**Kick-off: powered walking exoskeleton for squat lifting**

Our customer is a start-up that studies assisted lifting with partner laboratories. It needs a worn lower limb exoskeleton with powered hips and knees. Its first two machines must reach test wearers this year, then two a year. Staff will adjust and repair them with hand tools.

**Task.** The wearer walks on a treadmill, squats, picks up 9.5 kg by hand and carries it. Sessions last an hour, indoors and dry, beside a bench with a 24 V supply (250 W continuous, 500 W short peaks) and a USB computer.

**Assistance, each leg**
- Hip: 30 N m continuous, 41 N m peak. Knee: 15 N m continuous, 25 N m peak. Both: 80 degrees/s.
- Hip from 20 degrees back to 105 forward; knee from straight to 105.
- The wearer must still be able to swing a leg 12 degrees outward, turn each foot 15 degrees and bend each ankle 35 degrees, both ways.

**Wearers**
- Hip to knee 430 to 490 mm; knee 470 to 515 mm above the floor, shod.
- Hip breadth up to 480 mm.
- Thighs 480 to 560 mm round, calves 340 to 410 mm.
- Shoe size 43.

**Strength.** It must survive 40 N sideways at a sole, and 100 N at a toe that catches with the joints at the end of their travel.

**Mass.** 12.67 kg complete. The machine must carry its own weight to the ground.

**Data.** Log angle and torque at every powered joint, and the force under heel and ball of each foot.

**Safety.** The wearer can cut drive power by hand. Power returns only on a deliberate restart.

**Cost.** Aim for 15,000 dollars a machine in parts and shop work, with no budget for tooling.

The designer's answer:

I start with the loads. 9.5 kg weighs 93 N. Held half a metre ahead of the hip axis, it puts 93 x 0.5 / 2 = 23 N m on each hip, so 30 N m continuous leaves something for the wearer's trunk. The frame has harder cases. With the leg at its longest, 40 N sideways at the sole acts about 1.18 m below the waist: 47 N m. A toe caught behind the wearer, with the knee folded on its stop, is about 0.7 m from the hip: 70 N m. About the knee, with the foot pointed, it is 0.67 m: 67 N m. Forced up past 120 degrees, a straight leg gives 117 N m. No wearer should get there, but I have to ask the customer whether it counts.

**Drives, and where their power comes from**

One layout puts the motors on the back and pulls the joints by cable. On a 40 mm pulley radius, 41 N m means 1,025 N in a sheathed cable that must follow a deep squat, and its friction would spoil the torque reading. I put the motors at the joints.

Frameless motors with strain-wave gears would be lighter, but each needs its own housing, bearings and fitting work. The cost aim decides for catalogue brushless gearmotors: flat cases, hollow outputs, 200:1. At 3,000 rpm they turn 15 rpm, or 90 degrees/s.

| Joint | Needed, continuous / peak | Given, gearbox rating / stall |
|---|---|---|
| Hip, 50 W | 30 / 41 N m | 34 / 41 N m |
| Knee, 30 W | 15 / 25 N m | 17 / 25 N m |

The price is mass: 2 x (2.4 + 1.3) = 7.4 kg of drives. A battery for an hour at 250 W would add about 1.7 kg at 150 Wh/kg, so a tether brings 24 V from the bench. All four drives take 10.4 A rated (250 W) and 18.2 A peak (437 W).

Each output gets a keyed steel shaft in one piece with its flange. At hip stall the key sees 41 / 0.0075 = 5,470 N over 45 x 2 mm, 61 MPa. A lobe on the flange runs in a closed ring on the gear case bolts and stops the joint 2 degrees beyond the controller's range. The ranges are 25 back to 120 forward at the hip and 0 to 120 at the knee.

**Where the hip torque goes**

The motor's reaction must reach the wearer's back without twisting the belt. Each hip plate hangs from a fore-and-aft hinge, which leaves 15 degrees of outward swing. The hinge block sits on an L-shaped waist bar, which slides in a cross tube welded through an upright spine. The tube's walls take the torque; the through-bolts only set the width.

The bar's sliding end is 19.8 x 9.8 mm. In the toe case it sees 70,000 / (0.246 x 19.8 x 9.8²) = 150 MPa of shear, equivalent to 259 MPa. 6061-T6 yields at about 240 and would give; 7075-T6 yields at about 460, so I use that. Bending it to its 45 mm inner radius would stretch the outer face by 10 / (2 x 45 + 10) = 10%, about all that 7075-T6 has. I mill the L out of 20 mm plate instead. The thigh crank goes the same way: at 8 mm thick and 12 mm inner radius, bending would stretch it 25%.

The spine is 30 x 30 x 1.5 mm 6061 tube, which welds well. Both hips at stall put 82 N m into it: 55 MPa at the weld, where 6061 softens to a yield of about 105, and 88 MPa if all of that reached its most drilled section.

**Legs that follow the wearer**

Links on both sides of each leg would halve the sideways bending. At the narrowest setting, though, the thigh braces are only 54 mm apart, and two 15 mm tubes would take 30 of that. The links run down the outside alone.

A crank leaves the hip drive outside its case and steps in to the leg. A flat 7075 bar with tapped holes at 10 mm pitch slides in a 6061 tube. This gives 420 to 500 mm at the thigh. The shank uses two rows of holes for 430 to 500 mm from knee to ankle pin. On the outside of each knee drive a fork on a cross pin lets the shank tilt 5 degrees each way, so that the link follows the wearer's leg while it still carries knee torque.

The thigh brace takes the push of both drives. At the shortest thigh it lies 272 mm from the hip and 147 mm from the knee: 41 / 0.272 + 25 / 0.147 = about 320 N. That acts 81 mm off the brace's root. In 2.5 mm sheet, across the rivet holes, it makes about 230 MPa, so the brace is 7075 as well. The calf cuff carries less, 25 / 0.216 = 116 N, but its 1.5 mm sheet sees about 325 MPa. Cuff, brace and spine weld still need a fatigue sum.

At the ankle a round journal turns in an acetal block, and its flat end swings on a shoulder screw beside the heel. Collar, link, bracket and foot plate bring the machine's weight to the ground. The pin is only 28 mm above the floor, which keeps the bracket short. The wearer's own ankle is higher, so the calf cuff will creep on the leg as the ankle bends.

**Measuring, and the leads that do it**

A hollow-shaft potentiometer on the inner end of each output shaft reads the joint itself, behind the gears' backlash. Half a strain gauge bridge on each edge of the thigh and shank cranks reads torque and cancels pull and sideways bending. Four flat load cells lie under each shoe. That makes 4 + 4 + 8 = 16 signals.

Drivers, power board, control board and acquisition unit sit on one tray in a shop backpack. P-clips take the pull of the looms, which unplug under the pack. The leads hang in loops behind the hips. The knee loom is the tight one: I estimate 869 mm needed at the widest and longest setting, and the shorter loom has 885.

The power-down switch opens a self-holding relay, and only a start button closes it again. Hung on its lead beside the hip, the switch would swing, and a hand could miss it in a stumble. So it is glued to a padded patch that is sewn to the front of the right shoulder strap. Its lead leaves under the pack and follows the strap's lower webbing through two sewn loops. Braking energy goes into a 4.7 ohm resistor: 25.8² / 4.7 = 142 W in bursts.

**Making and assembling two a year**

Nothing justifies a die or a mould. Plates, brace and cuff are laser-cut, the last two then rolled. Tubes and straight bars are sawn and drilled, and the bars milled to fit their tubes; cranks, forks, blocks and heel brackets are milled; shafts and pins are turned. Gearmotors, drivers, acquisition unit, pack, shoes, bushes and fasteners are bought; the power and control boards are my own.

The spine is welded first, then takes waist bars, hinge blocks, loaded pack and belt. Hip, thigh, shank and foot are built as units on the bench and joined by the hip pins, the crank screws, the knee pins and the ankle screws. The same joints open for service. Then the switch is glued to its patch. The leads are laid along the legs last, at the widest and longest setting.

**Check against the brief**

- Speed: met, 90 degrees/s for 80.
- Peak torque: not shown. The drives stall at 41/25 N m with nothing spare, above the gearboxes' 34/17 rating. The maker must confirm such peaks, or the drives must grow.
- Continuous torque: met at the knee, 17 N m from the gearbox and 19.1 from the motor before losses. At the hip to be tested: the gearbox is rated for 34 N m, but 50 W at 3,000 rpm makes only 31.8 N m before gear losses. If they pass 6%, it needs a stronger motor.
- Powered ranges: met at the joints, 25 back to 120 forward, and 0 to 120; the looms' slack is to be tried at the widest and longest setting.
- Free movement: met, 15 degrees outward, foot turn 20, ankle 45.
- Leg lengths: met, thigh 420 to 500 mm, knee height 458 to 528 mm.
- Hip breadth: met, at the widest 490 mm between the waist pads and 533 mm between the guard pads at the hip axis.
- Thigh and calf girths, one-hour sessions, treadmill walking, squatting, lifting 9.5 kg: to be tested on wearers.
- Shoe size: met, 43.
- Supply: peaks met, 437 W for the drives and under 24 W for the rest, of 500 W. All four drives at rated current take the whole 250 W, and the control board a few watts more, so the average over a session is to be measured, and the drives' current limited if it is over.
- Side and toe loads: the waist bar has 1.8 to yield at 70 N m but 1.06 at 117, so it must be thicker if that case counts. Sideways, the thigh bar's first tapped hole below the crank sees 40 x 853 / 155 = 220 MPa. The rest of the frame is to be worked out, then the whole proof-tested.
- Mass: missed. Waist and pack 2.4 kg plus 2 x 6.07 kg of legs is about 14.5 kg before cables. The drives are half of it. They would have to lose about 1.9 kg and the weight of the cables, which points to frameless motors and a higher price. Question to the customer: is the extra mass acceptable, or is losing it worth that price?
- Weight to the ground: the path is there, through links, heel brackets and foot plates. Several joints swing freely and a bent leg needs its drives, so how much the wearer still carries is to be tested.
- Data and power-down: provided, to be tested.
- Hand tools: met for adjustment, with a 3 mm hex key and an 8 mm spanner; repairs are to be tried.
- Two machines this year: not shown, delivery times are needed.
- Cost: not costed, quotes are needed before release. Catalogue drives, a shop backpack and parts without tooling serve it. The harness and overhead line bought with each machine count against it.

Weak spots, of which I accept only the last two:
- The drives have no brakes, so after power-down the wearer holds the squat. That can end in a fall, and motors that braked the squat would also stiffen a leg in mid-stride. So I buy a harness with each machine, and an overhead line that follows the squat and locks in a fall. The wearer is always in them, and they are tried first with a dummy at full squat depth.
- The shank's side screw holds in 2 mm of thread and must be set lightly.
- The load cell screws end level with the foot plate's top, just touching the sole.

The model that follows shows the machine without the harness and its overhead line, and nobody should wear it so.

design.py (build123d, millimetres) builds the pieces and their assembly, and ends with product, the parts list, where each made piece names the folder of its shop programs. Its other words: bodies: what moves as one, the first standing still; joins: how the copies of a body hold; joints: a tree, each at 0 in the pose drawn; stops: copies that meet at the end of a range; couples: gears, screws, belts and cables; cables: drawn only; order: each copy with the way it comes from, and how far; show: about six seconds of the product at work; yearly: how many are made in a year; spec: the ratings, loads, sizes and flows of such a product; drives: what moves each axis; tools: tool points with their payload; balances: it walks, flies, swims or balances. Part 1 of 3:

FILE: design.py
"""Lower limb exoskeleton for squat lifting: twelve axes, hips and knees driven, electronics in a backpack."""
from math import acos, cos, degrees, pi, radians, sin
from types import SimpleNamespace as Sizes

from build123d import *


# Each leg has frames with Y up the link and Z out from the wearer's middle plane.
# _U is such a distance outward
# _Y is a height over the hip axis, _S a distance down the link from its upper axis.

# The frame bears the motors' stall torque, 41 N m at each hip and 25 N m at each knee, 40 N sideways at a sole and 100 N on a toe against the stops.
# Screws and shaft nuts outside the pack are set with medium thread locker.

# Skeleton
THIGH, SHANK, ANKLE_HEIGHT = 480, 460, 28
RIGHT_POSE, LEFT_POSE = (51, 86, 10), (11, 28, 17)  # hip flexion, knee flexion, toes up
HIP_HEIGHT = ANKLE_HEIGHT + THIGH * cos(radians(LEFT_POSE[0])) + SHANK * cos(radians(LEFT_POSE[2]))
ABDUCTION, ADDUCTION, KNEE_PLAY, ANKLE_TURN, ANKLE_FLEX = 15, 10, 5, 20, 45  # ranges of the passive axes
CLEAR = {3: 3.4, 4: 4.5, 5: 5.5, 6: 6.6}  # clearance holes
CLOSE = {4: 4.3, 5: 5.3}  # holes whose screws carry torque in shear
DOWEL_D, DOWEL_LENGTH = 5, 12  # ISO 8734, hardened; pressed into one piece, sliding in the other
DOWEL_PRESS, DOWEL_SLIDE = DOWEL_D - 0.02, DOWEL_D + 0.03
PITCH = {3: 0.5, 4: 0.7, 5: 0.8, 6: 1}
LEAD_IN, HEAD_ROOM = 0.3, 11
SLIDE_PLAY = 0.2  # bars are milled to this fit in their tubes, whose walls take the torque

# Gearmotors with a flat gearbox: bores H8, keys to DIN 6885, four bolts round the output
HIP = Sizes(name="Hip", width=80, depth=55, motor=57, flange=6, end_cover=64, bolt=6, bolt_length=70, bolt_circle=94,
            bore=15, key=5, key_length=50, seat_depth=3, keyway=2.3, pilot=38, sleeve=25, bearing=37, proud=2,
            rotor_shaft=8, rotor_bearing=22, plate=5, plate_u=215, rim=2, window=(20, 56), disc=60, disc_t=3, hub=5, boss=41, lobe=55, stop=68, stop_t=6, stop_ear=13, stop_hole=6, way=1, tie=(-30, 58),
            thread=12, washer=(13, 24, 2.5), nut=(18, 6), range=(-25, 120), torque=34, stall=41, grams=2400,
            bought="Brushless DC motor BLHM450K-200FR 24 V 50 W with hollow-shaft gearbox 200:1")
KNEE = Sizes(name="Knee", width=60, depth=48, motor=42, flange=5, end_cover=50, bolt=5, bolt_length=65, bolt_circle=70,
             bore=12, key=4, key_length=45, seat_depth=2.5, keyway=1.8, pilot=34, sleeve=20, bearing=32, proud=1,
             rotor_shaft=6, rotor_bearing=15, plate=5, plate_u=200, rim=3, window=(20, 42), disc=45, disc_t=1.5, hub=4.5, boss=27, lobe=43, stop=54, stop_t=5, stop_ear=10, stop_hole=CLEAR[5], way=-1, tie=(-22, 54),
             thread=10, washer=(10.5, 20, 2), nut=(16, 5), range=(0, 120), torque=17, stall=25, grams=1300,
             bought="Brushless DC motor BLHM230K-200FR 24 V 30 W with hollow-shaft gearbox 200:1")
CASE_WALL, PILOT_HEIGHT, BEARING_WIDTH, ROTOR_BEARING_WIDTH, CAN_WALL, OUTLET_BELOW = 10, 3, 7, 5, 3, 16
STAGES = ((60, 12), (45, 9), (40, 5))  # pitch diameters of wheel and pinion in an 80 mm case, output stage first
CASE_WASHER = (6.4, 12, 1.6)  # under the hip bolts' heads
STATOR_TEETH = 9
SHAFT_PLAY, SHAFT_TIP, RELIEF, HEAD_D, KEY_GAP = 0.03, 1.5, 2, 22, 3  # stub shafts
# A lobe on each shaft's flange runs in a closed track under the output disc, and meets its ends 2 degrees beyond the controller's range
LOBE_ANGLE, LOBE_ROOT, TRACK_PLAY, STOP_MARGIN, WINDOW_Y = 50, 2.6, 0.5, 2, 44
# Flat hollow-shaft potentiometer; the flat on the shaft's 6 mm end clocks it, and its bracket lies between it and the wearer
POT_D, POT_T, POT_EARS, POT_EAR_D, POT_SOCKET, POT_ROTOR, POT_SHAFT, POT_FLAT = 20, 5, 13, 7, (9, 6, 4), 10, 6, 2
BRACKET_T, BRACKET_WIDTH, BRACKET_RISE, BRACKET_WEB, BRACKET_KNEE, BRACKET_END = 1.5, 26, 13, 40, 22, 42
BRACKET_SCREWS = [(-7, 36), (7, 36)]
POT_SCREWS, GUARD_PAD = [(0, -POT_EARS), (0, POT_EARS)], (26, 38, 4)  # foam on the bracket, toward the wearer
for drive in (HIP, KNEE):
    drive.scale = drive.width / 80
    drive.case_u = drive.plate_u + drive.plate
    drive.face_u = drive.case_u + drive.depth
    drive.hub_u = drive.face_u + drive.proud
    drive.flange_u = drive.hub_u + drive.hub
    drive.head_u = drive.flange_u + drive.disc_t
    drive.tip_u = drive.plate_u - BRACKET_RISE + 0.5
    drive.stub = drive.plate_u - drive.nut[1] - SHAFT_TIP - drive.tip_u
    drive.bolt_at = drive.bolt_circle / 2 * cos(pi / 4)

# Screws and dowels take the hip's torque from the shaft's flange through the disc to the crank
DISC_SCREWS = [(x * 11, y * 11) for x in (-1, 1) for y in (-1, 1)]
DISC_DOWELS, DISC_DOWEL_LENGTH = [(0, -16), (0, 16)], 16
# Half a gauge bridge lies in the middle of each edge of a crank: the drive's torque adds up in the two, pull and sideways bending cancel
GAUGE, GAUGE_SOCKET, THIGH_GAUGE_S, SHANK_GAUGE_S = (6, 4, 0.5), (12, 8, 5), 32, 52
SOCKET_ABOVE = 7  # the half bridges are wired to a socket this far up the crank
LEAD_D, THICK_LEAD_D, TIE_GRIP, TIE_MOUNT, TIE_AT = 3, 5, 0.2, (12, 10, 1.5), 4.5  # cable ties are drawn tight into the leads' jackets

# Passive pivots: 8 mm pins in flanged steel-backed bushes, which are sold oversize for an H7 seat
PIN_D, PIN_PLAY, PIN_HEAD, PIN_HEAD_HEIGHT, PIN_TIP = 8, 0.03, 11, 2, 2.5
CLIP_GROOVE, CLIP_D, CLIP_T = 6, 12, 0.7  # DIN 6799
BUSH_D, BUSH_LENGTH, BUSH_FLANGE, BUSH_FLANGE_T = 10, 6.5, 15, 1
EAR_R, EAR_T, SIDE_PLAY = 8, 7, 0.1

# Hip abduction hinge
FORK_WIDTH, FORK_BOTTOM_Y, HINGE_Y, FORK_FLOOR, FORK_RECESS, RECESS_R, FORK_BRIDGE = 40, 124, 180, 11, 3, 4.5, 6
HINGE_U = HIP.case_u + EAR_R
FORK_SCREWS = [(x, y) for x in (-13, 13) for y in (133, 153)]
FORK_DOWELS, FORK_DOWEL_DEPTH = [(-13, 143), (13, 143)], 9
FORK_THREAD, FORK_DRILL = 8.5, 10.5
FORK_POCKET, FORK_POCKET_Y = (16, 32, 11), FORK_DOWELS[0][1]  # lightens the fork between its screws, under the hip plate
TONGUE_TOP_Y, NECK_Y, SHOULDER_Y = 161, 144, 108
PLATE_SLOT, PLATE_SLOT_AT = (44, 12), 30  # lighten the hip plate under the gear case
BLOCK_BASE, BLOCK_NOSE, BLOCK_LIP, BLOCK_SCREW_PITCH, SADDLE_PLAY = 9, 9, 5, 12, 0.1

# Waist frame: two L-shaped bars, milled out of plate, slide in a cross tube. It passes through the spine, which takes the hips' torque to the wearer's back
WAIST_Y, WAIST_WIDTH, WAIST_T, WAIST_U, WAIST_BACK, WAIST_FRONT, WAIST_R, WAIST_GAP = 150, 20, 10, 183, -126, 34, 45, 22
WIDTH_SCREWS_U, WAIST_TRAVEL, WAIST_SLIDE = (32, 52), 70, 114  # the tube's row of holes opens the hips from 430 to 570 mm
BACK_TUBE, SPINE_WALL, CROSS_TUBE, CROSS_WALL = Sizes(width=30, depth=30), 1.5, Sizes(width=25, depth=15), 2.5
CROSS_LENGTH, SPINE_FOOT_Y, SPINE_TOP_Y, WELD_GAP = 270, 128, 480, 0.15  # the spine ends in a pocket between the roots of the shoulder straps
SPINE_HOLES = (22, range(240, 470, 28))  # lighten the side walls, well above the weld: diameter, heights
PACK_SCREWS, PACK_SPACER = [(0, 215), (0, 283), (0, 382)], 10
CLINCH_HOLE, STANDOFF_HOLE, STANDOFF_HEIGHT, STUD_D = 6.4, 4.2, 8, 3
WAIST_PAD_WIDTH, WAIST_PAD_T, WAIST_PAD_END, LUMBAR_PAD, SPINE_PAD_WIDTH, SPINE_POCKET_Y = 56, 8, 14, 120, 40, 440
# Belt: each half is clamped to a plate on the waist bar, and runs round a ladder lock in the buckle and back; it draws in by 50 mm and lets out by 100
BELT_WIDTH, BELT_T, BELT_SCREW_X, BELT_DROOP, BELT_R, BELT_FACET, BELT_FOLD = 50, 2, 26, 12, 35, 52, 2
BELT_START, BELT_RIVET, BELT_SIDE = 8, 26, 32  # forward of the plate's screw
BUCKLE, BUCKLE_BAR = (64, 58, 12), 22
TAIL_WIDTH, TAIL_LENGTH, TAIL_FLARE, TAIL_SWING, WEBBING_T = 25, 205, 12, 18, 1.5

# Thigh: the bar's row of holes sets 420 to 500 mm
CRANK_WIDTH, CRANK_T, CRANK_TOP, CRANK_BEND_S, CRANK_ANGLE, CRANK_R, CRANK_END_S = 35, 8, 22, 50, 65, 12, 166
BAR_T, TUBE_WALL, HOLE_PITCH = 6, 2, 10
THIGH_TUBE = Sizes(width=35, depth=15, top=228, end=388, screws=(235, 265))
THIGH_BAR = Sizes(width=THIGH_TUBE.width - 2 * TUBE_WALL - SLIDE_PLAY, top=116, end=291, rows=[(175, 12)], screw=5, lap=(134, 148), dowels=(123, 159), u=KNEE.plate_u)
TENON_LENGTH, TENON_PLAY = 36, 0.2  # the knee plate's end inside the tube
TENON_SCREWS = [(x, s) for x in (-8, 8) for s in (358, 381)]
EYE_AT, EYE_D, EYE_HOLE = (10, -42), 22, 11

# Shank: the bar's rows of holes set 430 to 460 mm at the tube, and 40 mm more at the crank
FORK_SPAN, TONGUE_HALF, PLAY_FLOOR, FORK_BOSS_S = 30, 9.5, 10, 13
PLAY_U = KNEE.head_u + TONGUE_HALF
ARM_T, ARM_BEND_S, ARM_FOOT_S, ARM_END_S, ARM_FOOT_T, ARM_R = 5, 76, 101, 183, 5, 7
CHANNEL_S, CHANNEL_DEPTH, CHANNEL_PLAY, CHANNEL_R = 106, 2.5, 0.1, 3.5  # the bar lies in a channel in the crank's foot
SHANK_TUBE = Sizes(width=30, depth=25, top=223, end=318, screws=(231, 261))
SHANK_BAR = Sizes(width=SHANK_TUBE.width - 2 * TUBE_WALL - SLIDE_PLAY, top=110, end=267, rows=[(116, 7), (201, 7)], screw=5, lap=(156, 176), dowels=(), u=205)
SIDE_SCREW_S, SIDE_SCREW_LENGTH = 261, 6  # set lightly (0.4 N m) on the bar's edge, it takes up the play
ANKLE_U = SHANK_BAR.u - TUBE_WALL + SHANK_TUBE.depth / 2
PLUG_LENGTH, PLUG_PLAY, PLUG_FLANGE, PLUG_R, NOSE_D, NOSE_END_S, KEEPER_S, KEEPER_LENGTH = 20, 0.3, 3, 2, 22, 338, 305, 36
JOURNAL_D, JOURNAL_PLAY, JOURNAL_LENGTH = 14, 0.15, 40
KEEPER_SLOT, KEEPER_LIFT = 6, 0.3  # the slot lies high, so that weight passes through the collar and not the pin

# Foot support link and foot
LINK_WIDTH, LINK_T, LINK_COLLAR, LINK_COLLAR_D, LINK_EYE, LINK_TAIL, LINK_TAIL_WIDTH = 20, 8, 6, 22, 28, 23, 14
STOP_PIN_R, GROOVE_WIDTH, GROOVE_DEPTH = 14, 6, 3.5
HEEL_R, HEEL_T, HEEL_SCREW_PITCH, HEEL_THREAD, HEEL_DRILL = 19, 14, 22, 11, 13
SHOULDER_LENGTH, SHOULDER_SINK = 12, 2.3  # ISO 7379 shoulder screw; a wave washer under its head, drawn flat, takes up the side play
HEEL_U = ANKLE_U - LINK_T / 2 - BUSH_FLANGE_T
SHOE_U, SOLE_PLATE_T, ARCH_WIDTH, CELL_D, CELL_T = 135, 3, 54, 34, 7
TREAD = (20, 33, 2)  # a rubber ring under each cell
HEEL_CELL, BALL_CELL = (-14, 19), (145, 25)  # forward of the ankle, and to each side of the shoe's middle
CELLS = [(x, side * y) for x, y in (HEEL_CELL, BALL_CELL) for side in (-1, 1)]
PLATE_WINDOWS = [((-10, 0), 18), ((142, 0), 24), ((10, 40), 24)]  # clear of the span between heel and ball
JUNCTION_AT, JUNCTION, LEAD_HOLE = (44, 56), (30, 18, 5), 7  # the amplifier lies on top of the plate, beside the shoe
SOLE_T = 18
# Shoe outlines: height, heel, toe, half width at the heel, half width at the ball. Heel and toe rise, so that the foot rolls on its cells
SOLE_ROWS = [(0, -44, 176, 39, 48), (8, -58, 205, 42, 51), (SOLE_T, -64, 221, 41, 51)]
UPPER_ROWS = [(SOLE_T, -63, 220, 40, 50), (36, -65, 216, 41, 49), (54, -63, 190, 40, 45), (72, -58, 140, 37, 39), (90, -53, 98, 34, 34), (106, -52, 72, 33, 31)]

# Thigh brace and calf cuff: roll is where the curve begins, from the link's middle. They take thighs of 450 to 600 mm and calves of 320 to 440 mm
# Between the legs the shells narrow to their far width, over the angles of taper; the brace is the thicker, since both drives push against it
SHELL_T, SHELL_LAP, PAD_T, PAD_MARGIN, TAPE_T, TAPE_ANGLE = 1.5, 18, 5, 4, 1, 85
BRACE = Sizes(t=2.5, width=115, far=42, taper=(80, 110), middle=332.5, tube=THIGH_TUBE, u=THIGH_BAR.u - TUBE_WALL, seat=6, way=1, roll=34, r=80, strap=38)
CUFF = Sizes(t=SHELL_T, width=64, far=46, taper=(90, 180), middle=246, tube=SHANK_TUBE, u=SHANK_BAR.u - TUBE_WALL, seat=0, way=-1, roll=25, r=60, strap=38)
SLIT = (42, 26, BRACE.t)  # in the middle of the brace: angle, length, width; as wide as the sheet is thick
BRACE_HOLES = (20, range(122, 180, 17))  # lighten its far side: diameter, angles
# Webbing is clamped over its width by a riveted plate, 18 mm and more from its end; a strap then steps over the screw heads
RIVET_D, RIVET_PITCH, STRAP_PLATE = 3, 22, (10, 38, 1.5)
STRAP_TUCK, STRAP_FLAT, STEP_ANGLE, STEP_R, STEP_RISE = 12, 12, 30, 3, 3
SEAT, SEAT_HOLES = (25, 108), (14, (-37, -10, 10, 37))  # holds the brace along its whole width

# A shop backpack: its ports and screw holes are hot-cut and bound; the spine's pocket, the switch's patch and the loops for its lead are sewn on
# Outlines: height, rear face, half width
PACK_FRONT, PACK_WALL, PACK_CORNERS = WAIST_BACK, 2, (22, 0.42)
PACK_ROWS = [(100, -200, 112), (118, -230, 126), (155, -253, 135), (230, -261, 140), (320, -262, 141), (410, -267, 141), (505, -264, 136)]
LID_ROWS = [(505, -264, 136), (525, -266, 134), (542, -256, 124), (553, -230, 100)]
POCKET_ROWS = [(190, 128, 34, 6), (215, 132, 48, 14), (290, 134, 54, 16), (370, 133, 54, 15)]  # height, outward, half axes
TOP_ROWS = [(540, -160, 30, 70), (560, -146, 46, 80), (582, -150, 38, 70), (597, -160, 16, 40)]  # height, x, half axes
FLAP_ROWS = [(432, -276, 6, 50), (452, -283, 13, 76), (476, -284, 14, 82), (506, -278, 11, 78), (524, -268, 11, 68), (538, -260, 8, 56)]
YOKE, YOKE_WIDTH = [(PACK_FRONT, 402), (-110, 455), (-96, 515), (-104, 538), (PACK_FRONT, 538)], 190
PACK_PORT, PORT_X, PORT_U = (40, 76), -162, 56  # ways out for the looms
LID_PORT = (-205, -62, 34)
# Shoulder strap: x, outward, height, width, thickness, and the way its face looks
STRAP_PAD = [(-112, 62, 512, 56, 10, (-1, 0, 1)), (-80, 68, 541, 56, 10, (-0.7, 0.1, 1)), (-36, 76, 563, 56, 10, (0, 0.2, 1)),
             (16, 82, 550, 56, 10, (0.5, 0.2, 1)), (60, 88, 503, 56, 10, (1, 0.3, 0.6)), (80, 98, 440, 56, 10, (1, 0.5, 0.1)), (80, 114, 370, 54, 10, (1, 0.7, 0)),
             (62, 138, 312, 48, 10, (0.8, 1, -0.1)), (30, 158, 268, 34, 8, (0.4, 1, 0))]
STRAP_WEB = [(38, 155, 278, 25, 3, (0.4, 1, 0)), (0, 168, 244, 25, 3, (0.1, 1, 0)), (-45, 166, 216, 25, 3, (-0.2, 1, 0)), (-92, 140, 202, 25, 3, (-0.7, 1, 0)), (PACK_FRONT, 104, 200, 25, 3, (0, 1, 0))]
STERNUM = [(78, -122, 330), (112, -70, 322), (128, 0, 317), (112, 70, 322), (78, 122, 330)]
STERNUM_TAIL = [(128, -22, 317), (150, -30, 315), (176, -32, 298), (196, -32, 270), (206, -32, 246)]
LADDER_LOCK = [(40, 155, 280, 32, 13, (0.4, 1, 0)), (18, 163, 259, 32, 11, (0.3, 1, 0))]
LIFTER = [(-106, 66, 534, 20, 2, (-0.6, 0, 1)), (-74, 71, 556, 20, 2, (-0.5, 0.1, 1)), (-36, 76, 568, 20, 2, (0, 0.2, 1)), (4, 81, 559, 20, 2, (0.4, 0.2, 1))]
ZIP_X, ZIP_PULL = -168, (7, 5, 34)  # the zip runs down each side of the pack
PENDANT_D, PENDANT_T, START_D = 42, 22, 8
# The power-down switch sits on a flat patch on the front of the right shoulder strap; loops on the strap hold its lead: bore, outside and length, then place and heading
SWITCH_SEAT, SWITCH_PATCH = Plane((80, -106, 405), (-4, -7, 0), (7, -4, 1)).location, (44, 44, 11.5)
LEAD_LOOP, LEAD_LOOPS = (7, 11, 8), [((-46.5, -171.3, 215.8), (0.88, -0.27, 0.4)), ((68, -144.7, 312), (0.41, 0.36, 0.84))]

# Electronics tray, seen from behind
TRAY_WIDTH, TRAY_BOTTOM_Y, TRAY_TOP_Y, TRAY_T, TRAY_R, TRAY_RIM, TRAY_HEAD = 196, 148, 474, 1.2, 8, 10, (228, 90)
TRAY_WINDOWS = [((54, 66), (0, 249)), *[((90, 38), (side * 48, 285)) for side in (1, -1)]]  # besides one under each unit
# P-clips on posts take the pull of the looms, the tether and the USB lead: bore, x and y of the ring, and the way from the post to the ring
LOOM_CLAMPS, TETHER_CLAMP, USB_CLAMP = [(18, side * PORT_U, 117, 90 - 90 * side) for side in (1, -1)], (8, 58, 490, 0), (5, -42, 530, 90)
CLAMPS = [*LOOM_CLAMPS, TETHER_CLAMP, USB_CLAMP]
CLAMP_WIDTH, CLAMP_T, POST_D, POST_HEIGHT, POST_EDGE = 12, 1.5, 7.1, 25, 10
USB_PLUG, USB_SOCKET = (34, 16, 8), (12, 9, 5)  # the unit's USB socket has a plug's length of straight room over it
LOOM_PLUG, LOOM_PLUGS_AT = (12, 32, 20), {"hip": (-192, 8, 80), "knee": (-164, 0, 22)}  # the motors' leads unplug under the pack
RESISTOR_AT, RESISTOR, RESISTOR_FEET, RESISTOR_FOOT_T = (0, 176), (16, 50, 16), [(-10.7, -19.8), (10.7, 19.8)], 2.5  # the tray is its heat sink
BOARD_T, BOARD_EDGE, BOARD_HOLE, BOARD_R = 1.6, 4, 3.2, 3
DRIVER, POWER_BOARD, CONTROL_BOARD, DAQ = (72, 55), (134, 84), (190, 80), (84, 84)
HIP_DRIVER_AT, KNEE_DRIVER_AT, CONTROL_AT, POWER_AT, DAQ_AT = (60, 180), (60, 245), (0, 336), (45, 430), (-70, 430)
DRIVER_PLUGS = {"motor": (4, -17), "power": (-18, 19), "signal": (12, 19)}
DRIVER_PLUG_TOP, DAQ_HEIGHT = 14, 23
# Sockets on the two boards; those of the left leg mirror the right's
POWER_SOCKETS = {"supply": (-48, 31), "logic": (18, 35), "stop": (44, 35), "brake": (48, -33)}
POWER_OUTLETS, OUTLET_Y = (28, 11, -11, -28), -33
CONTROL_SOCKETS = {"hip driver": (30, -33), "knee driver": (50, -33), "foot": (72, -33), "hip angle": (86, -14), "knee angle": (86, 0), "hip torque": (62, -14), "knee torque": (62, 14)}
LOGIC_SOCKET, DAQ_SOCKET = (72, 33), (-52, 32)

UP_END, DOWN_END = (Align.CENTER, Align.CENTER, Align.MIN), (Align.CENTER, Align.CENTER, Align.MAX)
ACROSS = Plane(origin=(0, 0, 0), x_dir=(0, 0, -1), z_dir=(1, 0, 0))  # inward and up, seen along a fore-and-aft pin


def polar(r, angle):
    return r * cos(radians(angle)), r * sin(radians(angle))


def turned(point, angle):
    return tuple(Vector(*point).rotate(Axis.Z, angle))[:2]


def corners(size):
    """Screws of a board; a long one has a pair in the middle too."""
    return [(x * (size[0] / 2 - BOARD_EDGE), y * (size[1] / 2 - BOARD_EDGE)) for x in ((-1, 0, 1) if size[0] > 120 else (-1, 1)) for y in (-1, 1)]


def near(shapes, *points):
    """The vertex or edge nearest to each point."""
    return [shapes.sort_by_distance((*p, 0)[:3])[0] for p in points]


def bolts(drive):
    return [(x * drive.bolt_at, y * drive.bolt_at) for x in (1, -1) for y in (-1, 1)]


def lathe_section(points):
    """Half a section about Z from (diameter, z) points."""
    with BuildSketch(Plane.XZ) as section:
        with BuildLine():
            Polyline([(d / 2, z) for d, z in points], close=True)
        make_face()
    return section.sketch


def strip_section(steps, t):
    """The edge of a strip that starts along X: a number is a flat, (angle, inner radius) a bend, upward if positive."""
    with BuildSketch(Plane.XZ) as section:
        with BuildLine():
            low, way = Vector(0, 0), Vector(1, 0)
            Line(low, (0, t))
            for step in steps:
                up = way.rotate(Axis.Z, 90)
                if isinstance(step, tuple):
                    angle, r = step
                    centre = low + up * (r + t if angle > 0 else -r)
                    for start in (low, low + up * t):
                        ThreePointArc(*[centre + (start - centre).rotate(Axis.Z, angle * k) for k in (0, 0.5, 1)])
                    low, way = centre + (low - centre).rotate(Axis.Z, angle), way.rotate(Axis.Z, angle)
                else:
                    for start in (low, low + up * t):
                        Line(start, start + way * step)
                    low += way * step
            Line(low, low + way.rotate(Axis.Z, 90) * t)
        make_face()
    return section.sketch


def sector(r, middle, half):
    with BuildSketch() as fan:
        with BuildLine():
            CenterArc((0, 0), r, middle - half, 2 * half)
            Polyline(polar(r, middle - half), (0, 0), polar(r, middle + half))
        make_face()
    return fan.sketch


def keyed_bore(drive):
    with BuildSketch() as bore:
        Circle(drive.bore / 2)
        Rectangle(drive.key, drive.bore / 2 + drive.keyway, align=(Align.CENTER, Align.MIN))
    return bore.sketch


# ---- Waist

WAIST_X = WAIST_BACK + (BACK_TUBE.depth - WAIST_T) / 2  # the bars' rear face
WAIST_REAR, WAIST_SIDE = WAIST_U - WAIST_R - WAIST_GAP, WAIST_FRONT - WAIST_X - WAIST_T - WAIST_R
WAIST_ROW = [side * u for side in (1, -1) for u in range(WIDTH_SCREWS_U[0], WIDTH_SCREWS_U[1] + WAIST_TRAVEL + 1, HOLE_PITCH)]
BLOCK_SCREWS_X = (-BLOCK_SCREW_PITCH / 2, BLOCK_SCREW_PITCH / 2)
WIDTH_SCREWS = [side * u for side in (1, -1) for u in WIDTH_SCREWS_U]
WAIST_PAD_STEPS = [WAIST_REAR - WAIST_SLIDE, (90, WAIST_R - WAIST_PAD_T), WAIST_SIDE - WAIST_FRONT + WAIST_PAD_END]
BELT_CORNER = BELT_R + BELT_T + BELT_FACET * sin(pi / 4)
BELT_FRONT = WAIST_U - SHELL_T - BELT_CORNER - BUCKLE_BAR
BELT_STEPS = [BELT_SIDE - BELT_START, (45, BELT_R), BELT_FACET, (45, BELT_R), BELT_FRONT, (-180, BELT_FOLD), BELT_FRONT, (-45, BELT_R + BELT_T + 2 * BELT_FOLD), 0.75 * BELT_FACET]
RIVETS_Y = (-RIVET_PITCH / 2, RIVET_PITCH / 2)
TAIL_STEPS = [BELT_WIDTH, (TAIL_FLARE, 60), TAIL_LENGTH - BELT_WIDTH - 15]


def tube_section(tube, wall, plane):
    with BuildSketch(plane) as section:
        RectangleRounded(tube.width, tube.depth, wall)
        Rectangle(tube.width - 2 * wall, tube.depth - 2 * wall, mode=Mode.SUBTRACT)
    return section.sketch


def make_cross_tube():
    with BuildPart() as tube:
        extrude(tube_section(CROSS_TUBE, CROSS_WALL, Plane.YZ), CROSS_LENGTH / 2, both=True)
        with Locations(*[(u, 0) for u in WAIST_ROW]):
            Hole(CLOSE[5] / 2)
    return tube.part


def make_spine():
    """The cross tube is welded into both side walls, away from the faces that bending loads most. The pack's screws clamp the rear wall alone."""
    with BuildPart() as spine:
        extrude(tube_section(BACK_TUBE, SPINE_WALL, Plane.XZ), SPINE_FOOT_Y - SPINE_TOP_Y)
        with BuildSketch(Plane.YZ):
            with Locations((WAIST_Y - SPINE_FOOT_Y, 0)):
                RectangleRounded(CROSS_TUBE.width + 2 * WELD_GAP, CROSS_TUBE.depth + 2 * WELD_GAP, CROSS_WALL + WELD_GAP)
        extrude(amount=BACK_TUBE.width, both=True, mode=Mode.SUBTRACT)
        with Locations(*[(x, y - SPINE_FOOT_Y, -BACK_TUBE.depth / 2) for x, y in PACK_SCREWS]):
            Hole(HEAD_ROOM / 2, SPINE_WALL)
            Hole(CLEAR[5] / 2)
        with Locations(*[Pos(0, y - SPINE_FOOT_Y) * Rot(0, 90, 0) for y in SPINE_HOLES[1]]):
            Hole(SPINE_HOLES[0] / 2)
    return spine.part


def make_waist_bar():
    """Runs along x behind the wearer, then forward along z at the side. Its only holes behind are at its end, past where the tube takes the torque."""
    with BuildPart() as bar:
        extrude(strip_section([WAIST_REAR, (90, WAIST_R), WAIST_SIDE], WAIST_T), WAIST_WIDTH / 2, both=True)
        with BuildSketch(Plane.YZ):
            with Locations((0, WAIST_T / 2)):
                Rectangle(2 * WAIST_WIDTH, 2 * WAIST_T)
                Rectangle(WAIST_WIDTH - SLIDE_PLAY, WAIST_T - SLIDE_PLAY, mode=Mode.SUBTRACT)
        extrude(amount=WAIST_SLIDE, mode=Mode.SUBTRACT)
        with Locations(*[(u - WAIST_GAP, 0) for u in WIDTH_SCREWS_U]):
            Hole(CLEAR[5] / 2)
        for x, size in (*[(x, CLEAR[5]) for x in BLOCK_SCREWS_X], (BELT_SCREW_X, 5)):
            with Locations(Pos(WAIST_U - WAIST_GAP, 0, x - WAIST_X) * Rot(0, 90, 0)):
                Hole(size / 2, WAIST_T)
    return bar.part


def make_waist_pad():
    with BuildPart() as pad:
        extrude(strip_section(WAIST_PAD_STEPS, WAIST_PAD_T), WAIST_PAD_WIDTH / 2, both=True)
        with BuildSketch(Plane.YZ.offset(WAIST_U - WAIST_GAP - WAIST_SLIDE)):
            with Locations((0, -WAIST_X - WAIST_T)):
                SlotCenterToCenter(BLOCK_SCREW_PITCH, HEAD_ROOM, rotation=90)
        extrude(amount=-WAIST_PAD_T, mode=Mode.SUBTRACT)
    return pad.part


def make_back_pad():
    with BuildPart() as pad:
        with BuildSketch():
            RectangleRounded(LUMBAR_PAD, WAIST_PAD_WIDTH, 10)
            RectangleRounded(SPINE_PAD_WIDTH, SPINE_POCKET_Y - WAIST_Y - 2, 10, align=(Align.CENTER, Align.MIN))
        extrude(amount=WAIST_PAD_T)
        with Locations(*[(x, y - WAIST_Y) for x, y in PACK_SCREWS]):
            Hole(HEAD_ROOM / 2)
    return pad.part


def make_belt_half():
    with BuildPart() as belt:
        extrude(strip_section(BELT_STEPS, BELT_T), BELT_WIDTH / 2, both=True)
        with Locations(*[(BELT_RIVET - BELT_START, y) for y in RIVETS_Y]):
            Hole(RIVET_D / 2 + 0.1, BELT_T)
    return belt.part


def make_belt_plate():
    """Swivels on its screw to the line of the belt."""
    half = BELT_WIDTH / 2
    with BuildPart() as plate:
        with BuildSketch() as outline:
            Polygon((-BELT_START, -8), (BELT_START, -half), (BELT_SIDE + 1, -half), (BELT_SIDE + 1, half), (BELT_START, half), (-BELT_START, 8), align=None)
            fillet(outline.vertices(), 4)
        extrude(amount=SHELL_T)
        Hole(CLEAR[5] / 2)
        with Locations(*[(BELT_RIVET, y) for y in RIVETS_Y]):
            Hole(RIVET_D / 2 + 0.1)
    return plate.part


def make_strap_plate():
    with BuildPart() as plate:
        with BuildSketch():
            RectangleRounded(*STRAP_PLATE[:2], 2)
        extrude(amount=STRAP_PLATE[2])
        with Locations(*[(0, y) for y in RIVETS_Y]):
            Hole(RIVET_D / 2 + 0.1)
    return plate.part


def make_belt_tail():
    with BuildPart() as tail:
        extrude(strip_section(TAIL_STEPS, WEBBING_T), TAIL_WIDTH / 2, both=True)
    return tail.part


def make_buckle():
    """Side-release buckle with a ladder lock at each end."""
    with BuildPart() as buckle:
        Box(*BUCKLE)
        fillet(buckle.edges().filter_by(Axis.Z), 3)
        with Locations((-BUCKLE[0] / 2, 0), (BUCKLE[0] / 2, 0)):
            Box(BUCKLE[0] - 2 * (BUCKLE_BAR - BELT_FOLD - BELT_T - 1), BELT_WIDTH + 1, 2 * (BELT_FOLD + BELT_T), mode=Mode.SUBTRACT)
        with Locations((-BUCKLE_BAR, 0), (BUCKLE_BAR, 0)):
            Cylinder(BELT_FOLD, BELT_WIDTH + 2, rotation=(90, 0, 0))
        with Locations((0, -BUCKLE[1] / 2 - 4), (0, BUCKLE[1] / 2 + 4)):
            Hole(11)
    return buckle.part


def make_hinge_block():
    """Knuckle of the abduction hinge. The fork's floor lands on one of two facets at each end of the range."""
    seat, middle = HINGE_U - WAIST_U - WAIST_T, WAIST_Y - HINGE_Y
    back, low, high = seat + BLOCK_LIP, middle - WAIST_WIDTH / 2 - BLOCK_LIP, middle + WAIST_WIDTH / 2 + BLOCK_LIP
    inner = [turned((x, -FORK_FLOOR), ADDUCTION) for x in (5, EAR_R + 1)]
    outer = [turned((-x, -FORK_FLOOR), -ABDUCTION) for x in (EAR_R, 5)]
    with BuildPart() as block:
        with BuildSketch(ACROSS) as side:
            with BuildLine():
                Polyline([(outer[0][0], BLOCK_NOSE), *outer, *inner, (seat - BLOCK_BASE, inner[1][1]), (seat - BLOCK_BASE, low), (back, low), (back, high), (seat - BLOCK_BASE, BLOCK_NOSE)], close=True)
            make_face()
            fillet(near(side.vertices(), (outer[0][0], BLOCK_NOSE), (seat - BLOCK_BASE, BLOCK_NOSE)), BLOCK_NOSE)
            fillet(near(side.vertices(), (seat - BLOCK_BASE, inner[1][1])), 6.5)
            Circle(PIN_D / 2, mode=Mode.SUBTRACT)
        extrude(amount=FORK_WIDTH / 2 - EAR_T - BUSH_FLANGE_T - SIDE_PLAY, both=True)
        chamfer(block.edges().filter_by(GeomType.CIRCLE).filter_by(lambda e: e.is_closed), LEAD_IN)
        with Locations((0, middle, -seat)):  # saddle for the waist bar
            Box(FORK_WIDTH, WAIST_WIDTH + SADDLE_PLAY, BLOCK_LIP, align=DOWN_END, mode=Mode.SUBTRACT)
            with Locations(*[(x, 0) for x in BLOCK_SCREWS_X]):
                Hole(2.5, BLOCK_BASE + 1)
    return block.part


# ---- Hip and knee drives

def make_hip_fork():
    gap, bottom = FORK_WIDTH - 2 * EAR_T, FORK_BOTTOM_Y - HINGE_Y
    with BuildPart() as fork:
        with BuildSketch(ACROSS):
            Circle(EAR_R)
            Rectangle(2 * EAR_R, -bottom, align=(Align.CENTER, Align.MAX))
            Circle(BUSH_D / 2, mode=Mode.SUBTRACT)
        extrude(amount=FORK_WIDTH / 2, both=True)
        chamfer(fork.edges().filter_by(GeomType.CIRCLE).filter_by(lambda e: e.is_closed), LEAD_IN)
        with Locations((0, -FORK_FLOOR)):
            Box(gap, 3 * EAR_R, 2 * EAR_R, align=(Align.CENTER, Align.MIN, Align.CENTER), mode=Mode.SUBTRACT)
        with BuildSketch(Plane.XY.offset(EAR_R)):
            with Locations((0, -FORK_FLOOR - FORK_BRIDGE)):
                RectangleRounded(gap, -bottom, RECESS_R, align=(Align.CENTER, Align.MAX))
        extrude(amount=-FORK_RECESS, mode=Mode.SUBTRACT)
        with Locations(*[(x, y - HINGE_Y, -EAR_R) for x, y in FORK_SCREWS]):
            Cylinder(2.5, FORK_THREAD, align=UP_END, mode=Mode.SUBTRACT)
            Cylinder(2.1, FORK_DRILL, align=UP_END, mode=Mode.SUBTRACT)
        with Locations(*[(x, y - HINGE_Y, -EAR_R) for x, y in FORK_DOWELS]):
            Cylinder(DOWEL_PRESS / 2, FORK_DOWEL_DEPTH, align=UP_END, mode=Mode.SUBTRACT)
        with BuildSketch(Plane.XY.offset(-EAR_R)):
            with Locations((0, FORK_POCKET_Y - HINGE_Y)):
                RectangleRounded(*FORK_POCKET[:2], RECESS_R)
        extrude(amount=FORK_POCKET[2], mode=Mode.SUBTRACT)
    return fork.part


def drive_plate_holes(drive):
    """Pilot for the gear case, its four bolts, and a slot behind the motor."""
    with BuildSketch() as holes:
        Circle(drive.pilot / 2 + 0.2)
        with Locations(*bolts(drive)):
            Circle(CLEAR[drive.bolt] / 2)
        with Locations((0, WINDOW_Y + drive.window[1] / 2)):
            SlotOverall(drive.window[1], drive.window[0], rotation=90)
        with Locations(*BRACKET_SCREWS):
            Circle(1.5)
    return holes.sketch


def make_hip_plate():
    half, neck = HIP.width / 2 + HIP.rim, FORK_WIDTH / 2
    side = [(half, -half), (half, SHOULDER_Y), (neck, NECK_Y), (neck, TONGUE_TOP_Y)]
    with BuildPart() as plate:
        with BuildSketch() as outline:
            Polygon(*side, *[(-x, y) for x, y in reversed(side)], align=None)
            fillet(outline.vertices().group_by(Axis.Y)[-1], 3)
            fillet(outline.vertices().filter_by_position(Axis.Y, -half, NECK_Y + 1), 10)
            add(drive_plate_holes(HIP), mode=Mode.SUBTRACT)
            with PolarLocations(PLATE_SLOT_AT, 3, start_angle=180, angular_range=270):
                SlotOverall(*PLATE_SLOT, rotation=90, mode=Mode.SUBTRACT)
        extrude(amount=HIP.plate)
        with Locations(*FORK_SCREWS):
            Hole(CLEAR[5] / 2)
        with Locations(*FORK_DOWELS):
            Hole(DOWEL_SLIDE / 2)
    return plate.part


def make_knee_plate():
    half, top = KNEE.width / 2 + KNEE.rim, THIGH - THIGH_TUBE.end
    with BuildPart() as plate:
        with BuildSketch():
            with Locations((0, -half)):
                RectangleRounded(2 * half, top + half, 7, align=(Align.CENTER, Align.MIN))
            with Locations((0, top)):
                RectangleRounded(THIGH_BAR.width - TENON_PLAY, 2 * TENON_LENGTH, 4)
            with Locations(EYE_AT):
                Circle(EYE_D / 2)
                Circle(EYE_HOLE / 2, mode=Mode.SUBTRACT)
            add(drive_plate_holes(KNEE), mode=Mode.SUBTRACT)
        extrude(amount=KNEE.plate)
        with Locations(*[(x, THIGH - s) for x, s in TENON_SCREWS]):
            Hole(2)
    return plate.part


def stop_plate(drive):
    """A ring on the four bolts of the gear case, with the track for the shaft's lobe; way is 1 where flexion swings the link forward."""
    middle, half = 270 + drive.way * sum(drive.range) / 2, (drive.range[1] - drive.range[0] + LOBE_ANGLE) / 2 + STOP_MARGIN
    with BuildPart() as stop:
        with BuildSketch():
            Circle(drive.stop / 2)
            with PolarLocations(0, 2, start_angle=45, angular_range=180):
                SlotCenterToCenter(drive.bolt_circle, drive.stop_ear)
            Circle(drive.boss / 2 + LOBE_ROOT + 0.1, mode=Mode.SUBTRACT)
            add(sector(drive.lobe / 2 + TRACK_PLAY, middle, half), mode=Mode.SUBTRACT)
        extrude(amount=drive.stop_t)
        with Locations(*bolts(drive)):
            Hole(drive.stop_hole / 2)
    return stop.part


def make_hip_stop():
    """Tapped: the bolts come from the wearer's side, so that the crank passes close over it."""
    return stop_plate(HIP)


def make_knee_stop():
    return stop_plate(KNEE)


def make_torque_disc():
    """Clamped between the shaft's flange and the crank; it covers the stop's track."""
    with BuildPart() as disc:
        Cylinder(HIP.disc / 2, HIP.disc_t, align=UP_END)
        with Locations(*DISC_SCREWS, *DISC_DOWELS):
            Hole(CLEAR[5] / 2)
    return disc.part


def make_knee_disc():
    """Covers the stop's track."""
    return make_ring(HEAD_D + 0.3, KNEE.disc, KNEE.disc_t)


def shaft_outline(drive):
    """(diameter, z) from the potentiometer's end at z = 0 to the flange's outer face, before the lobe is cut."""
    shoulder, length, d = drive.plate_u + drive.washer[2] + 0.5 - drive.tip_u, drive.hub_u - drive.tip_u, drive.bore - SHAFT_PLAY
    stub, root = POT_SHAFT - SHAFT_PLAY, drive.thread - 1.4
    return [(stub - 0.6, 0), (stub, 0.3), (stub, drive.stub), (root, drive.stub), (drive.thread, drive.stub + 0.7), (drive.thread, shoulder - RELIEF), (root, shoulder - RELIEF), (root, shoulder),
            (d - 1, shoulder), (d, shoulder + 0.5), (d, length), (drive.lobe, length), (drive.lobe, length + drive.hub)]


def key_middle(drive):
    return drive.hub_u - drive.tip_u - KEY_GAP - drive.key_length / 2


def stub_shaft(drive):
    """Keyed shaft in one piece with its flange and stop lobe, with a fine thread for its nut and a flatted end for the potentiometer."""
    outline = shaft_outline(drive)[:-2]
    with BuildPart() as shaft:
        revolve(lathe_section([(0, 0), *outline, (0, outline[-1][1])]), Axis.Z)
        with BuildSketch(Plane.XY.offset(outline[-1][1])) as flange:
            Circle(drive.boss / 2)
            add(sector(drive.lobe / 2, 270, LOBE_ANGLE / 2))
            fillet(near(flange.vertices(), *[polar(drive.boss / 2, 270 + side * LOBE_ANGLE / 2) for side in (-1, 1)]), LOBE_ROOT)
        extrude(amount=drive.hub)
        with BuildSketch(Plane.ZX.offset(drive.bore / 2 - drive.seat_depth)):
            with Locations((key_middle(drive), 0)):
                SlotOverall(drive.key_length, drive.key)
        extrude(amount=drive.key, mode=Mode.SUBTRACT)
        with Locations((0, POT_FLAT)):
            Box(POT_SHAFT, POT_SHAFT, drive.stub, align=(Align.CENTER, Align.MIN, Align.MIN), mode=Mode.SUBTRACT)
    return shaft.part


def make_hip_shaft():
    with BuildPart() as shaft:
        add(stub_shaft(HIP))
        with Locations((0, 0, HIP.flange_u - HIP.tip_u)):
            with Locations(*DISC_SCREWS):
                Hole(2.5, HIP.hub)
            with Locations(*DISC_DOWELS):
                Hole(DOWEL_PRESS / 2, HIP.hub)
    return shaft.part


TONGUE_WIDTH = FORK_SPAN - 2 * (EAR_T + BUSH_FLANGE_T + SIDE_PLAY)
TONGUE_FLAT = PLAY_FLOOR * cos(radians(KNEE_PLAY)) - EAR_R * sin(radians(KNEE_PLAY))


def make_knee_shaft():
    """Its head is the tongue of the play joint; the flat under it ends the play both ways."""
    with BuildPart() as shaft:
        add(stub_shaft(KNEE))
        with Locations((0, 0, KNEE.flange_u - KNEE.tip_u)):
            Cylinder(HEAD_D / 2, KNEE.disc_t + 2 * TONGUE_HALF, align=UP_END)
        with Locations((0, 0, PLAY_U - KNEE.tip_u)):
            with Locations(*[(side * (TONGUE_WIDTH + HEAD_D) / 2, 0) for side in (-1, 1)], (0, -TONGUE_FLAT - HEAD_D / 2)):
                Box(HEAD_D, HEAD_D, 2 * TONGUE_HALF, mode=Mode.SUBTRACT)
            Cylinder(PIN_D / 2, HEAD_D, rotation=(0, 90, 0), mode=Mode.SUBTRACT)
    return shaft.part


def make_key(drive):
    with BuildPart() as key:
        with BuildSketch(Plane.ZX):
            SlotOverall(drive.key_length, drive.key)
        extrude(amount=drive.key)
    return key.part


def pin_outline(grip):
    """(diameter, z) from the tip to the head; the head bears at z = 0."""
    d, groove = PIN_D - PIN_PLAY, -grip - SIDE_PLAY
    tip = groove - CLIP_T - PIN_TIP
    return [(d - 1, tip), (d, tip + 0.5), (d, groove - CLIP_T - 0.1), (CLIP_GROOVE, groove - CLIP_T - 0.1), (CLIP_GROOVE, groove), (d, groove), (d, 0),
            (PIN_HEAD, 0), (PIN_HEAD, PIN_HEAD_HEIGHT - 0.5), (PIN_HEAD - 1, PIN_HEAD_HEIGHT)]


def clevis_pin(grip):
    outline = pin_outline(grip)
    with BuildPart() as pin:
        revolve(lathe_section([(0, outline[0][1]), *outline, (0, PIN_HEAD_HEIGHT)]), Axis.Z)
    return pin.part


def make_hip_pin():
    return clevis_pin(FORK_WIDTH)


def make_knee_pin():
    return clevis_pin(FORK_SPAN)


BRACKET_STEPS = [BRACKET_END - BRACKET_KNEE - 3 * BRACKET_T, (90, BRACKET_T), BRACKET_RISE - 3 * BRACKET_T, (-90, BRACKET_T), BRACKET_WEB]


def make_sensor_bracket():
    with BuildPart() as bracket:
        extrude(strip_section(BRACKET_STEPS, BRACKET_T), BRACKET_WIDTH / 2, both=True)
        ends = bracket.edges().filter_by(Axis.Z).group_by(Axis.X)
        fillet(ends[0] + ends[-1], 4)
        with Locations(*[(BRACKET_END - y, x) for x, y in BRACKET_SCREWS + POT_SCREWS]):
            Hole(CLEAR[3] / 2)
    return bracket.part


def make_guard_pad():
    with BuildPart() as pad:
        with BuildSketch():
            RectangleRounded(*GUARD_PAD[:2], 4)
        extrude(amount=GUARD_PAD[2])
        with Locations(*POT_SCREWS):
            Hole(3)
    return pad.part


# ---- Thigh and shank

CRANK_U = HIP.head_u
CRANK_SLOPE = (CRANK_U - THIGH_BAR.u + CRANK_T - (2 * CRANK_R + CRANK_T) * (1 - cos(radians(CRANK_ANGLE)))) / sin(radians(CRANK_ANGLE))
CRANK_FOOT_S = CRANK_BEND_S + (2 * CRANK_R + CRANK_T) * sin(radians(CRANK_ANGLE)) + CRANK_SLOPE * cos(radians(CRANK_ANGLE))
CRANK_STEPS = [CRANK_TOP + CRANK_BEND_S, (-CRANK_ANGLE, CRANK_R), CRANK_SLOPE, (CRANK_ANGLE, CRANK_R), CRANK_END_S - CRANK_FOOT_S]


def make_thigh_crank():
    """Leaves the torque disc outside the gear case and steps in to the leg; its foot is as wide as the bar."""
    with BuildPart() as crank:
        extrude(strip_section(CRANK_STEPS, CRANK_T), CRANK_WIDTH / 2, both=True)
        chamfer(crank.edges().filter_by(Axis.Y).group_by(Axis.X)[0].sort_by(Axis.Z)[-1], 2)
        with Locations(*[(CRANK_TOP + THIGH_BAR.top, side * (THIGH_BAR.width + CRANK_WIDTH) / 2) for side in (-1, 1)]):
            Box(CRANK_END_S, CRANK_WIDTH, CRANK_U, align=(Align.MIN, Align.CENTER, Align.CENTER), mode=Mode.SUBTRACT)
        with Locations((CRANK_TOP, 0)):
            with Locations(*[(y, x) for x, y in DISC_SCREWS], *[(s, 0) for s in THIGH_BAR.lap]):
                Hole(CLEAR[5] / 2)
            with Locations(*[(y, x) for x, y in DISC_DOWELS], *[(s, 0) for s in THIGH_BAR.dowels]):
                Hole(DOWEL_SLIDE / 2)
    return crank.part

def make_shank_crank():
    """A fork on the knee's play pin, an arm over the gear case, and a foot with a channel for the shank bar."""
    foot, lean = PLAY_U - SHANK_BAR.u, ARM_T * 0.7
    bends_out = [(-EAR_R, -ARM_BEND_S), (foot + ARM_FOOT_T, 0.7 * lean - ARM_FOOT_S)]
    bends_in = [(foot - CHANNEL_DEPTH, -ARM_FOOT_S), (ARM_T - EAR_R, lean - ARM_BEND_S)]
    root = (ARM_T - EAR_R, -FORK_BOSS_S - 8)
    with BuildPart() as crank:
        with BuildSketch(ACROSS) as side:
            with BuildLine():
                Polyline((-EAR_R, 0), bends_out[0], bends_in[0], (foot - CHANNEL_DEPTH, -ARM_END_S), (foot + ARM_FOOT_T, -ARM_END_S), bends_out[1], bends_in[1], root, (EAR_R, -FORK_BOSS_S), (EAR_R, 0))
                ThreePointArc((EAR_R, 0), (0, EAR_R), (-EAR_R, 0))
            make_face()
            fillet(near(side.vertices(), *bends_in, root), ARM_R)
            fillet(near(side.vertices(), *bends_out), ARM_R + ARM_T)
            Circle(BUSH_D / 2, mode=Mode.SUBTRACT)
        extrude(amount=FORK_SPAN / 2, both=True)
        chamfer(crank.edges().filter_by(GeomType.CIRCLE).filter_by(lambda e: e.is_closed), LEAD_IN)
        with Locations((0, -PLAY_FLOOR)):
            Box(FORK_SPAN - 2 * EAR_T, 3 * EAR_R, 2 * EAR_R, align=(Align.CENTER, Align.MIN, Align.CENTER), mode=Mode.SUBTRACT)
        with BuildSketch(Plane.XY.offset(-foot)):
            with Locations((0, -CHANNEL_S)):
                RectangleRounded(SHANK_BAR.width + CHANNEL_PLAY, ARM_END_S, CHANNEL_R, align=(Align.CENTER, Align.MAX))
        extrude(amount=2 * CHANNEL_DEPTH, mode=Mode.SUBTRACT)
        with Locations(*[(0, -s) for s in SHANK_BAR.lap]):
            Hole(CLOSE[SHANK_BAR.screw] / 2)
    return crank.part


def bar_holes(bar):
    return sorted({*bar.lap, *[start + k * HOLE_PITCH for start, holes in bar.rows for k in range(holes)]})


def link_bar(bar):
    with BuildPart() as slide:
        Box(bar.width, bar.end - bar.top, BAR_T, align=(Align.CENTER, Align.MAX, Align.MIN))
        with Locations(*[(0, bar.top - s) for s in bar_holes(bar)]):
            Hole(bar.screw / 2)
        for s in bar.dowels:
            with Locations((0, bar.top - s)):
                Hole(DOWEL_PRESS / 2)
    return slide.part


def make_thigh_bar():
    return link_bar(THIGH_BAR)


def make_shank_bar():
    return link_bar(SHANK_BAR)


def link_tube(tube, screw):
    """Rectangular tube; two screws draw the bar against its inner wall."""
    with BuildPart() as sleeve:
        extrude(tube_section(tube, TUBE_WALL, Plane.XZ), tube.end - tube.top)
        with Locations(*[(0, tube.top - s, -tube.depth / 2) for s in tube.screws]):
            Hole(CLOSE[screw] / 2, TUBE_WALL)
    return sleeve.part


def make_thigh_tube():
    with BuildPart() as tube:
        add(link_tube(THIGH_TUBE, THIGH_BAR.screw))
        with Locations(*[(x, THIGH_TUBE.top - s, -THIGH_TUBE.depth / 2) for x, s in TENON_SCREWS]):
            Hole(CLOSE[4] / 2, TUBE_WALL)
    return tube.part


KEEPER_SWEEP = (SHANK_TUBE.width * sin(radians(ANKLE_TURN)) + DOWEL_D) / cos(radians(ANKLE_TURN))  # length of the keeper pin's slot


def make_shank_tube():
    """The ends of the two slots stop the ankle's turn. Both edges are tapped for the side screw, so that it serves either leg."""
    with BuildPart() as tube:
        add(link_tube(SHANK_TUBE, SHANK_BAR.screw))
        with BuildSketch(Plane.YZ):
            with Locations((SHANK_TUBE.top - KEEPER_S + KEEPER_LIFT, 0)):
                SlotOverall(KEEPER_SWEEP, KEEPER_SLOT, rotation=90)
        extrude(amount=SHANK_TUBE.width, both=True, mode=Mode.SUBTRACT)
        with Locations(Pos(0, SHANK_TUBE.top - SIDE_SCREW_S, SHANK_BAR.u + BAR_T / 2 - ANKLE_U) * Rot(0, 90, 0)):
            Hole(2)
    return tube.part


STEP_SLOPE = (STEP_RISE - (2 * STEP_R + WEBBING_T) * (1 - cos(radians(STEP_ANGLE)))) / sin(radians(STEP_ANGLE))
STEP_RUN = (2 * STEP_R + WEBBING_T) * sin(radians(STEP_ANGLE)) + STEP_SLOPE * cos(radians(STEP_ANGLE))


def shell_steps(cuff):
    return [cuff.tube.width / 2 + cuff.roll, (180, cuff.r), SHELL_LAP]


def pad_steps(cuff):
    return [cuff.tube.width / 2 + cuff.roll, (180, cuff.r - PAD_T), SHELL_LAP]


def tape_steps(cuff):
    return [SHELL_LAP, (-TAPE_ANGLE, cuff.r + cuff.t)]


def strap_steps(cuff):
    return [(STRAP_TUCK, cuff.r - WEBBING_T), STRAP_FLAT, (STEP_ANGLE, STEP_R), STEP_SLOPE, (-STEP_ANGLE, STEP_R),
            (180, cuff.r + (cuff.t + TAPE_T - WEBBING_T - STEP_RISE) / 2), STRAP_FLAT + STEP_RUN, (TAPE_ANGLE, cuff.r + cuff.t + TAPE_T)]


def rivets(cuff):
    return [(cuff.roll - STRAP_FLAT / 2, y) for y in RIVETS_Y]


def round_the_roll(r, angle):
    """The outer face of a roll of radius r that starts at the origin, so many degrees on."""
    return Pos(0, 0, r) * Rot(0, -angle, 0) * Pos(0, 0, -r)


def half_width(cuff, angle):
    return (cuff.width + (cuff.far - cuff.width) * (angle - cuff.taper[0]) / (cuff.taper[1] - cuff.taper[0])) / 2


def taper(cuff, r, margin=0):
    """What is cut from both edges of the far side of a shell or pad."""
    start, cuts = Pos(cuff.tube.width / 2 + cuff.roll, 0), []
    for side in (-1, 1):
        sections = [start * round_the_roll(r, angle) * Pos(0, side * (half_width(cuff, angle) - margin + cuff.width / 2), 2) * Wire.make_rect(cuff.width, 10, Plane.YZ) for angle in range(cuff.taper[0] - 10, cuff.taper[1] + 1, 10)]
        beyond = start * round_the_roll(r, cuff.taper[1]) * Pos(0, side * ((cuff.far + cuff.width) / 2 - margin) - cuff.width / 2, -3)
        cuts += [Solid.make_loft(sections), beyond * Solid.make_box(2 * r, cuff.width, r)]
    return cuts


BRACE.screws = [(x, side * (s - BRACE.middle)) for x, s in TENON_SCREWS for side in (-1, 1)]
SEAT_SCREWS = [(x, 2 * BRACE.middle - s) for x, s in TENON_SCREWS]
CUFF.screws = [(0, s - CUFF.middle) for s in SHANK_TUBE.screws]
BRACE.screw, CUFF.screw = 4, SHANK_BAR.screw


def cuff_shell(cuff):
    with BuildPart() as shell:
        extrude(strip_section(shell_steps(cuff), cuff.t), cuff.width / 2, both=True)
        for cut in taper(cuff, cuff.r + cuff.t):
            add(cut, mode=Mode.SUBTRACT)
        ends = shell.edges().filter_by(Axis.Z)
        fillet(ends.group_by(Axis.X)[0] + ends.group_by(Axis.Z)[-1].group_by(Axis.X)[0], 5)
        with Locations((cuff.tube.width / 2, 0)):
            with Locations(*cuff.screws):
                Hole(CLEAR[cuff.screw] / 2, cuff.t)
            with Locations(*rivets(cuff)):
                Hole(RIVET_D / 2 + 0.1, cuff.t)
    return shell.part


def cuff_pad(cuff):
    """Lines the whole shell and covers the thigh brace's screws; the strap lies in its notch."""
    with BuildPart() as pad:
        extrude(strip_section(pad_steps(cuff), PAD_T), (cuff.width - PAD_MARGIN) / 2, both=True)
        for cut in taper(cuff, cuff.r, PAD_MARGIN / 2):
            add(cut, mode=Mode.SUBTRACT)
        extrude(strip_section([pad_steps(cuff)[0], (STRAP_TUCK + 1, cuff.r - PAD_T)], PAD_T), cuff.strap / 2 + 1, both=True, mode=Mode.SUBTRACT)
    return pad.part


def cuff_band(steps, t, width):
    with BuildPart() as band:
        extrude(strip_section(steps, t), width / 2, both=True)
    return band.part


def cuff_strap(cuff):
    """Loop-faced webbing: riveted at one end, laid on the hook tape at the other."""
    with BuildPart() as strap:
        extrude(strip_section(strap_steps(cuff), WEBBING_T), cuff.strap / 2, both=True)
        with Locations(*[round_the_roll(cuff.r, STRAP_TUCK) * Pos(STRAP_FLAT / 2, y) for y in RIVETS_Y]):
            Hole(RIVET_D / 2 + 0.1, 2 * WEBBING_T)
    return strap.part


def make_thigh_brace():
    with BuildPart() as brace:
        add(cuff_shell(BRACE))
        with BuildSketch(Plane(Pos(shell_steps(BRACE)[0], 0) * round_the_roll(BRACE.r + BRACE.t, SLIT[0]))):
            SlotOverall(*SLIT[1:])
        extrude(amount=3 * BRACE.t, both=True, mode=Mode.SUBTRACT)
        with Locations(*[Pos(shell_steps(BRACE)[0], 0) * round_the_roll(BRACE.r + BRACE.t, angle) for angle in BRACE_HOLES[1]]):
            Hole(BRACE_HOLES[0] / 2, 2 * BRACE.t)
    return brace.part


def make_brace_seat():
    with BuildPart() as seat:
        Box(*SEAT, BRACE.seat, align=DOWN_END)
        for screws, size in ((TENON_SCREWS, CLEAR[4]), (SEAT_SCREWS, 4)):
            with Locations(*[(x, BRACE.middle - s) for x, s in screws]):
                Hole(size / 2)
        with Locations(*[(0, y) for y in SEAT_HOLES[1]]):
            Hole(SEAT_HOLES[0] / 2)
    return seat.part


def make_calf_cuff():
    return cuff_shell(CUFF)


def make_thigh_pad():
    return cuff_pad(BRACE)


def make_calf_pad():
    return cuff_pad(CUFF)


def make_thigh_hook_tape():
    return cuff_band(tape_steps(BRACE), TAPE_T, BRACE.strap)


def make_calf_hook_tape():
    return cuff_band(tape_steps(CUFF), TAPE_T, CUFF.strap)


def make_thigh_strap():
    return cuff_strap(BRACE)


def make_shank_strap():
    return cuff_strap(CUFF)


# ---- Ankle and foot

def make_ankle_block():
    """Plain bearing for the ankle's rotation, plugged into the shank tube; z runs down the shank from the tube's end."""
    with BuildPart() as block:
        with BuildSketch():
            RectangleRounded(SHANK_TUBE.width - 2 * TUBE_WALL - PLUG_PLAY, SHANK_TUBE.depth - 2 * TUBE_WALL - PLUG_PLAY, PLUG_R)
        extrude(amount=-PLUG_LENGTH)
        with BuildSketch():
            RectangleRounded(SHANK_TUBE.width, SHANK_TUBE.depth, TUBE_WALL)
        extrude(amount=PLUG_FLANGE)
        Cylinder(NOSE_D / 2, NOSE_END_S - SHANK_TUBE.end, align=UP_END)
        Hole(JOURNAL_D / 2)
        ends = block.faces().sort_by(Axis.Z)
        chamfer(ends[0].edges() + ends[-1].edges(), LEAD_IN)
        with BuildSketch(Plane.YZ):
            with Locations((0, KEEPER_S - KEEPER_LIFT - SHANK_TUBE.end)):
                SlotOverall(KEEPER_SWEEP, KEEPER_SLOT)
        extrude(amount=SHANK_TUBE.width, both=True, mode=Mode.SUBTRACT)
    return block.part


LINK_TOP = SHANK - NOSE_END_S - SIDE_PLAY


def link_outline():
    with BuildSketch() as outline:
        Circle(LINK_EYE / 2)
        Rectangle(LINK_WIDTH, LINK_TOP - LINK_COLLAR, align=(Align.CENTER, Align.MIN))
        with Locations((0, -LINK_TAIL)):
            RectangleRounded(LINK_TAIL_WIDTH, LINK_TAIL, 3, align=(Align.CENTER, Align.MIN))
        fillet([v for v in outline.vertices() if abs(Vector(v).length - LINK_EYE / 2) < 0.01 and 1 < abs(v.Y)], 4.5)
    return outline.sketch


def make_foot_link():
    """Flat link with an eye; the keeper pin across its journal holds it in the shank and ends its turn."""
    d = JOURNAL_D - JOURNAL_PLAY
    with BuildPart() as link:
        with BuildSketch(Plane.ZX.offset(LINK_TOP - LINK_COLLAR)):
            Circle(LINK_COLLAR_D / 2)
        extrude(amount=LINK_COLLAR)
        with BuildSketch(Plane.ZX.offset(LINK_TOP)):
            Circle(d / 2)
        extrude(amount=JOURNAL_LENGTH)
        chamfer(link.edges().group_by(Axis.Y)[-1], 0.5)
        extrude(link_outline(), LINK_T / 2, both=True)
        with Locations(Pos(0, SHANK - KEEPER_S) * Rot(0, 90, 0)):
            Hole(DOWEL_PRESS / 2)
        Hole(BUSH_D / 2)
        with Locations((0, STOP_PIN_R)):
            Hole(DOWEL_PRESS / 2)
    return link.part


PLATE_TOP = ANKLE_HEIGHT - TREAD[2] - CELL_T - SOLE_PLATE_T  # below the ankle pin
HEEL_SCREWS = [(side * HEEL_SCREW_PITCH / 2, HEEL_U - HEEL_T / 2 - SHOE_U) for side in (-1, 1)]
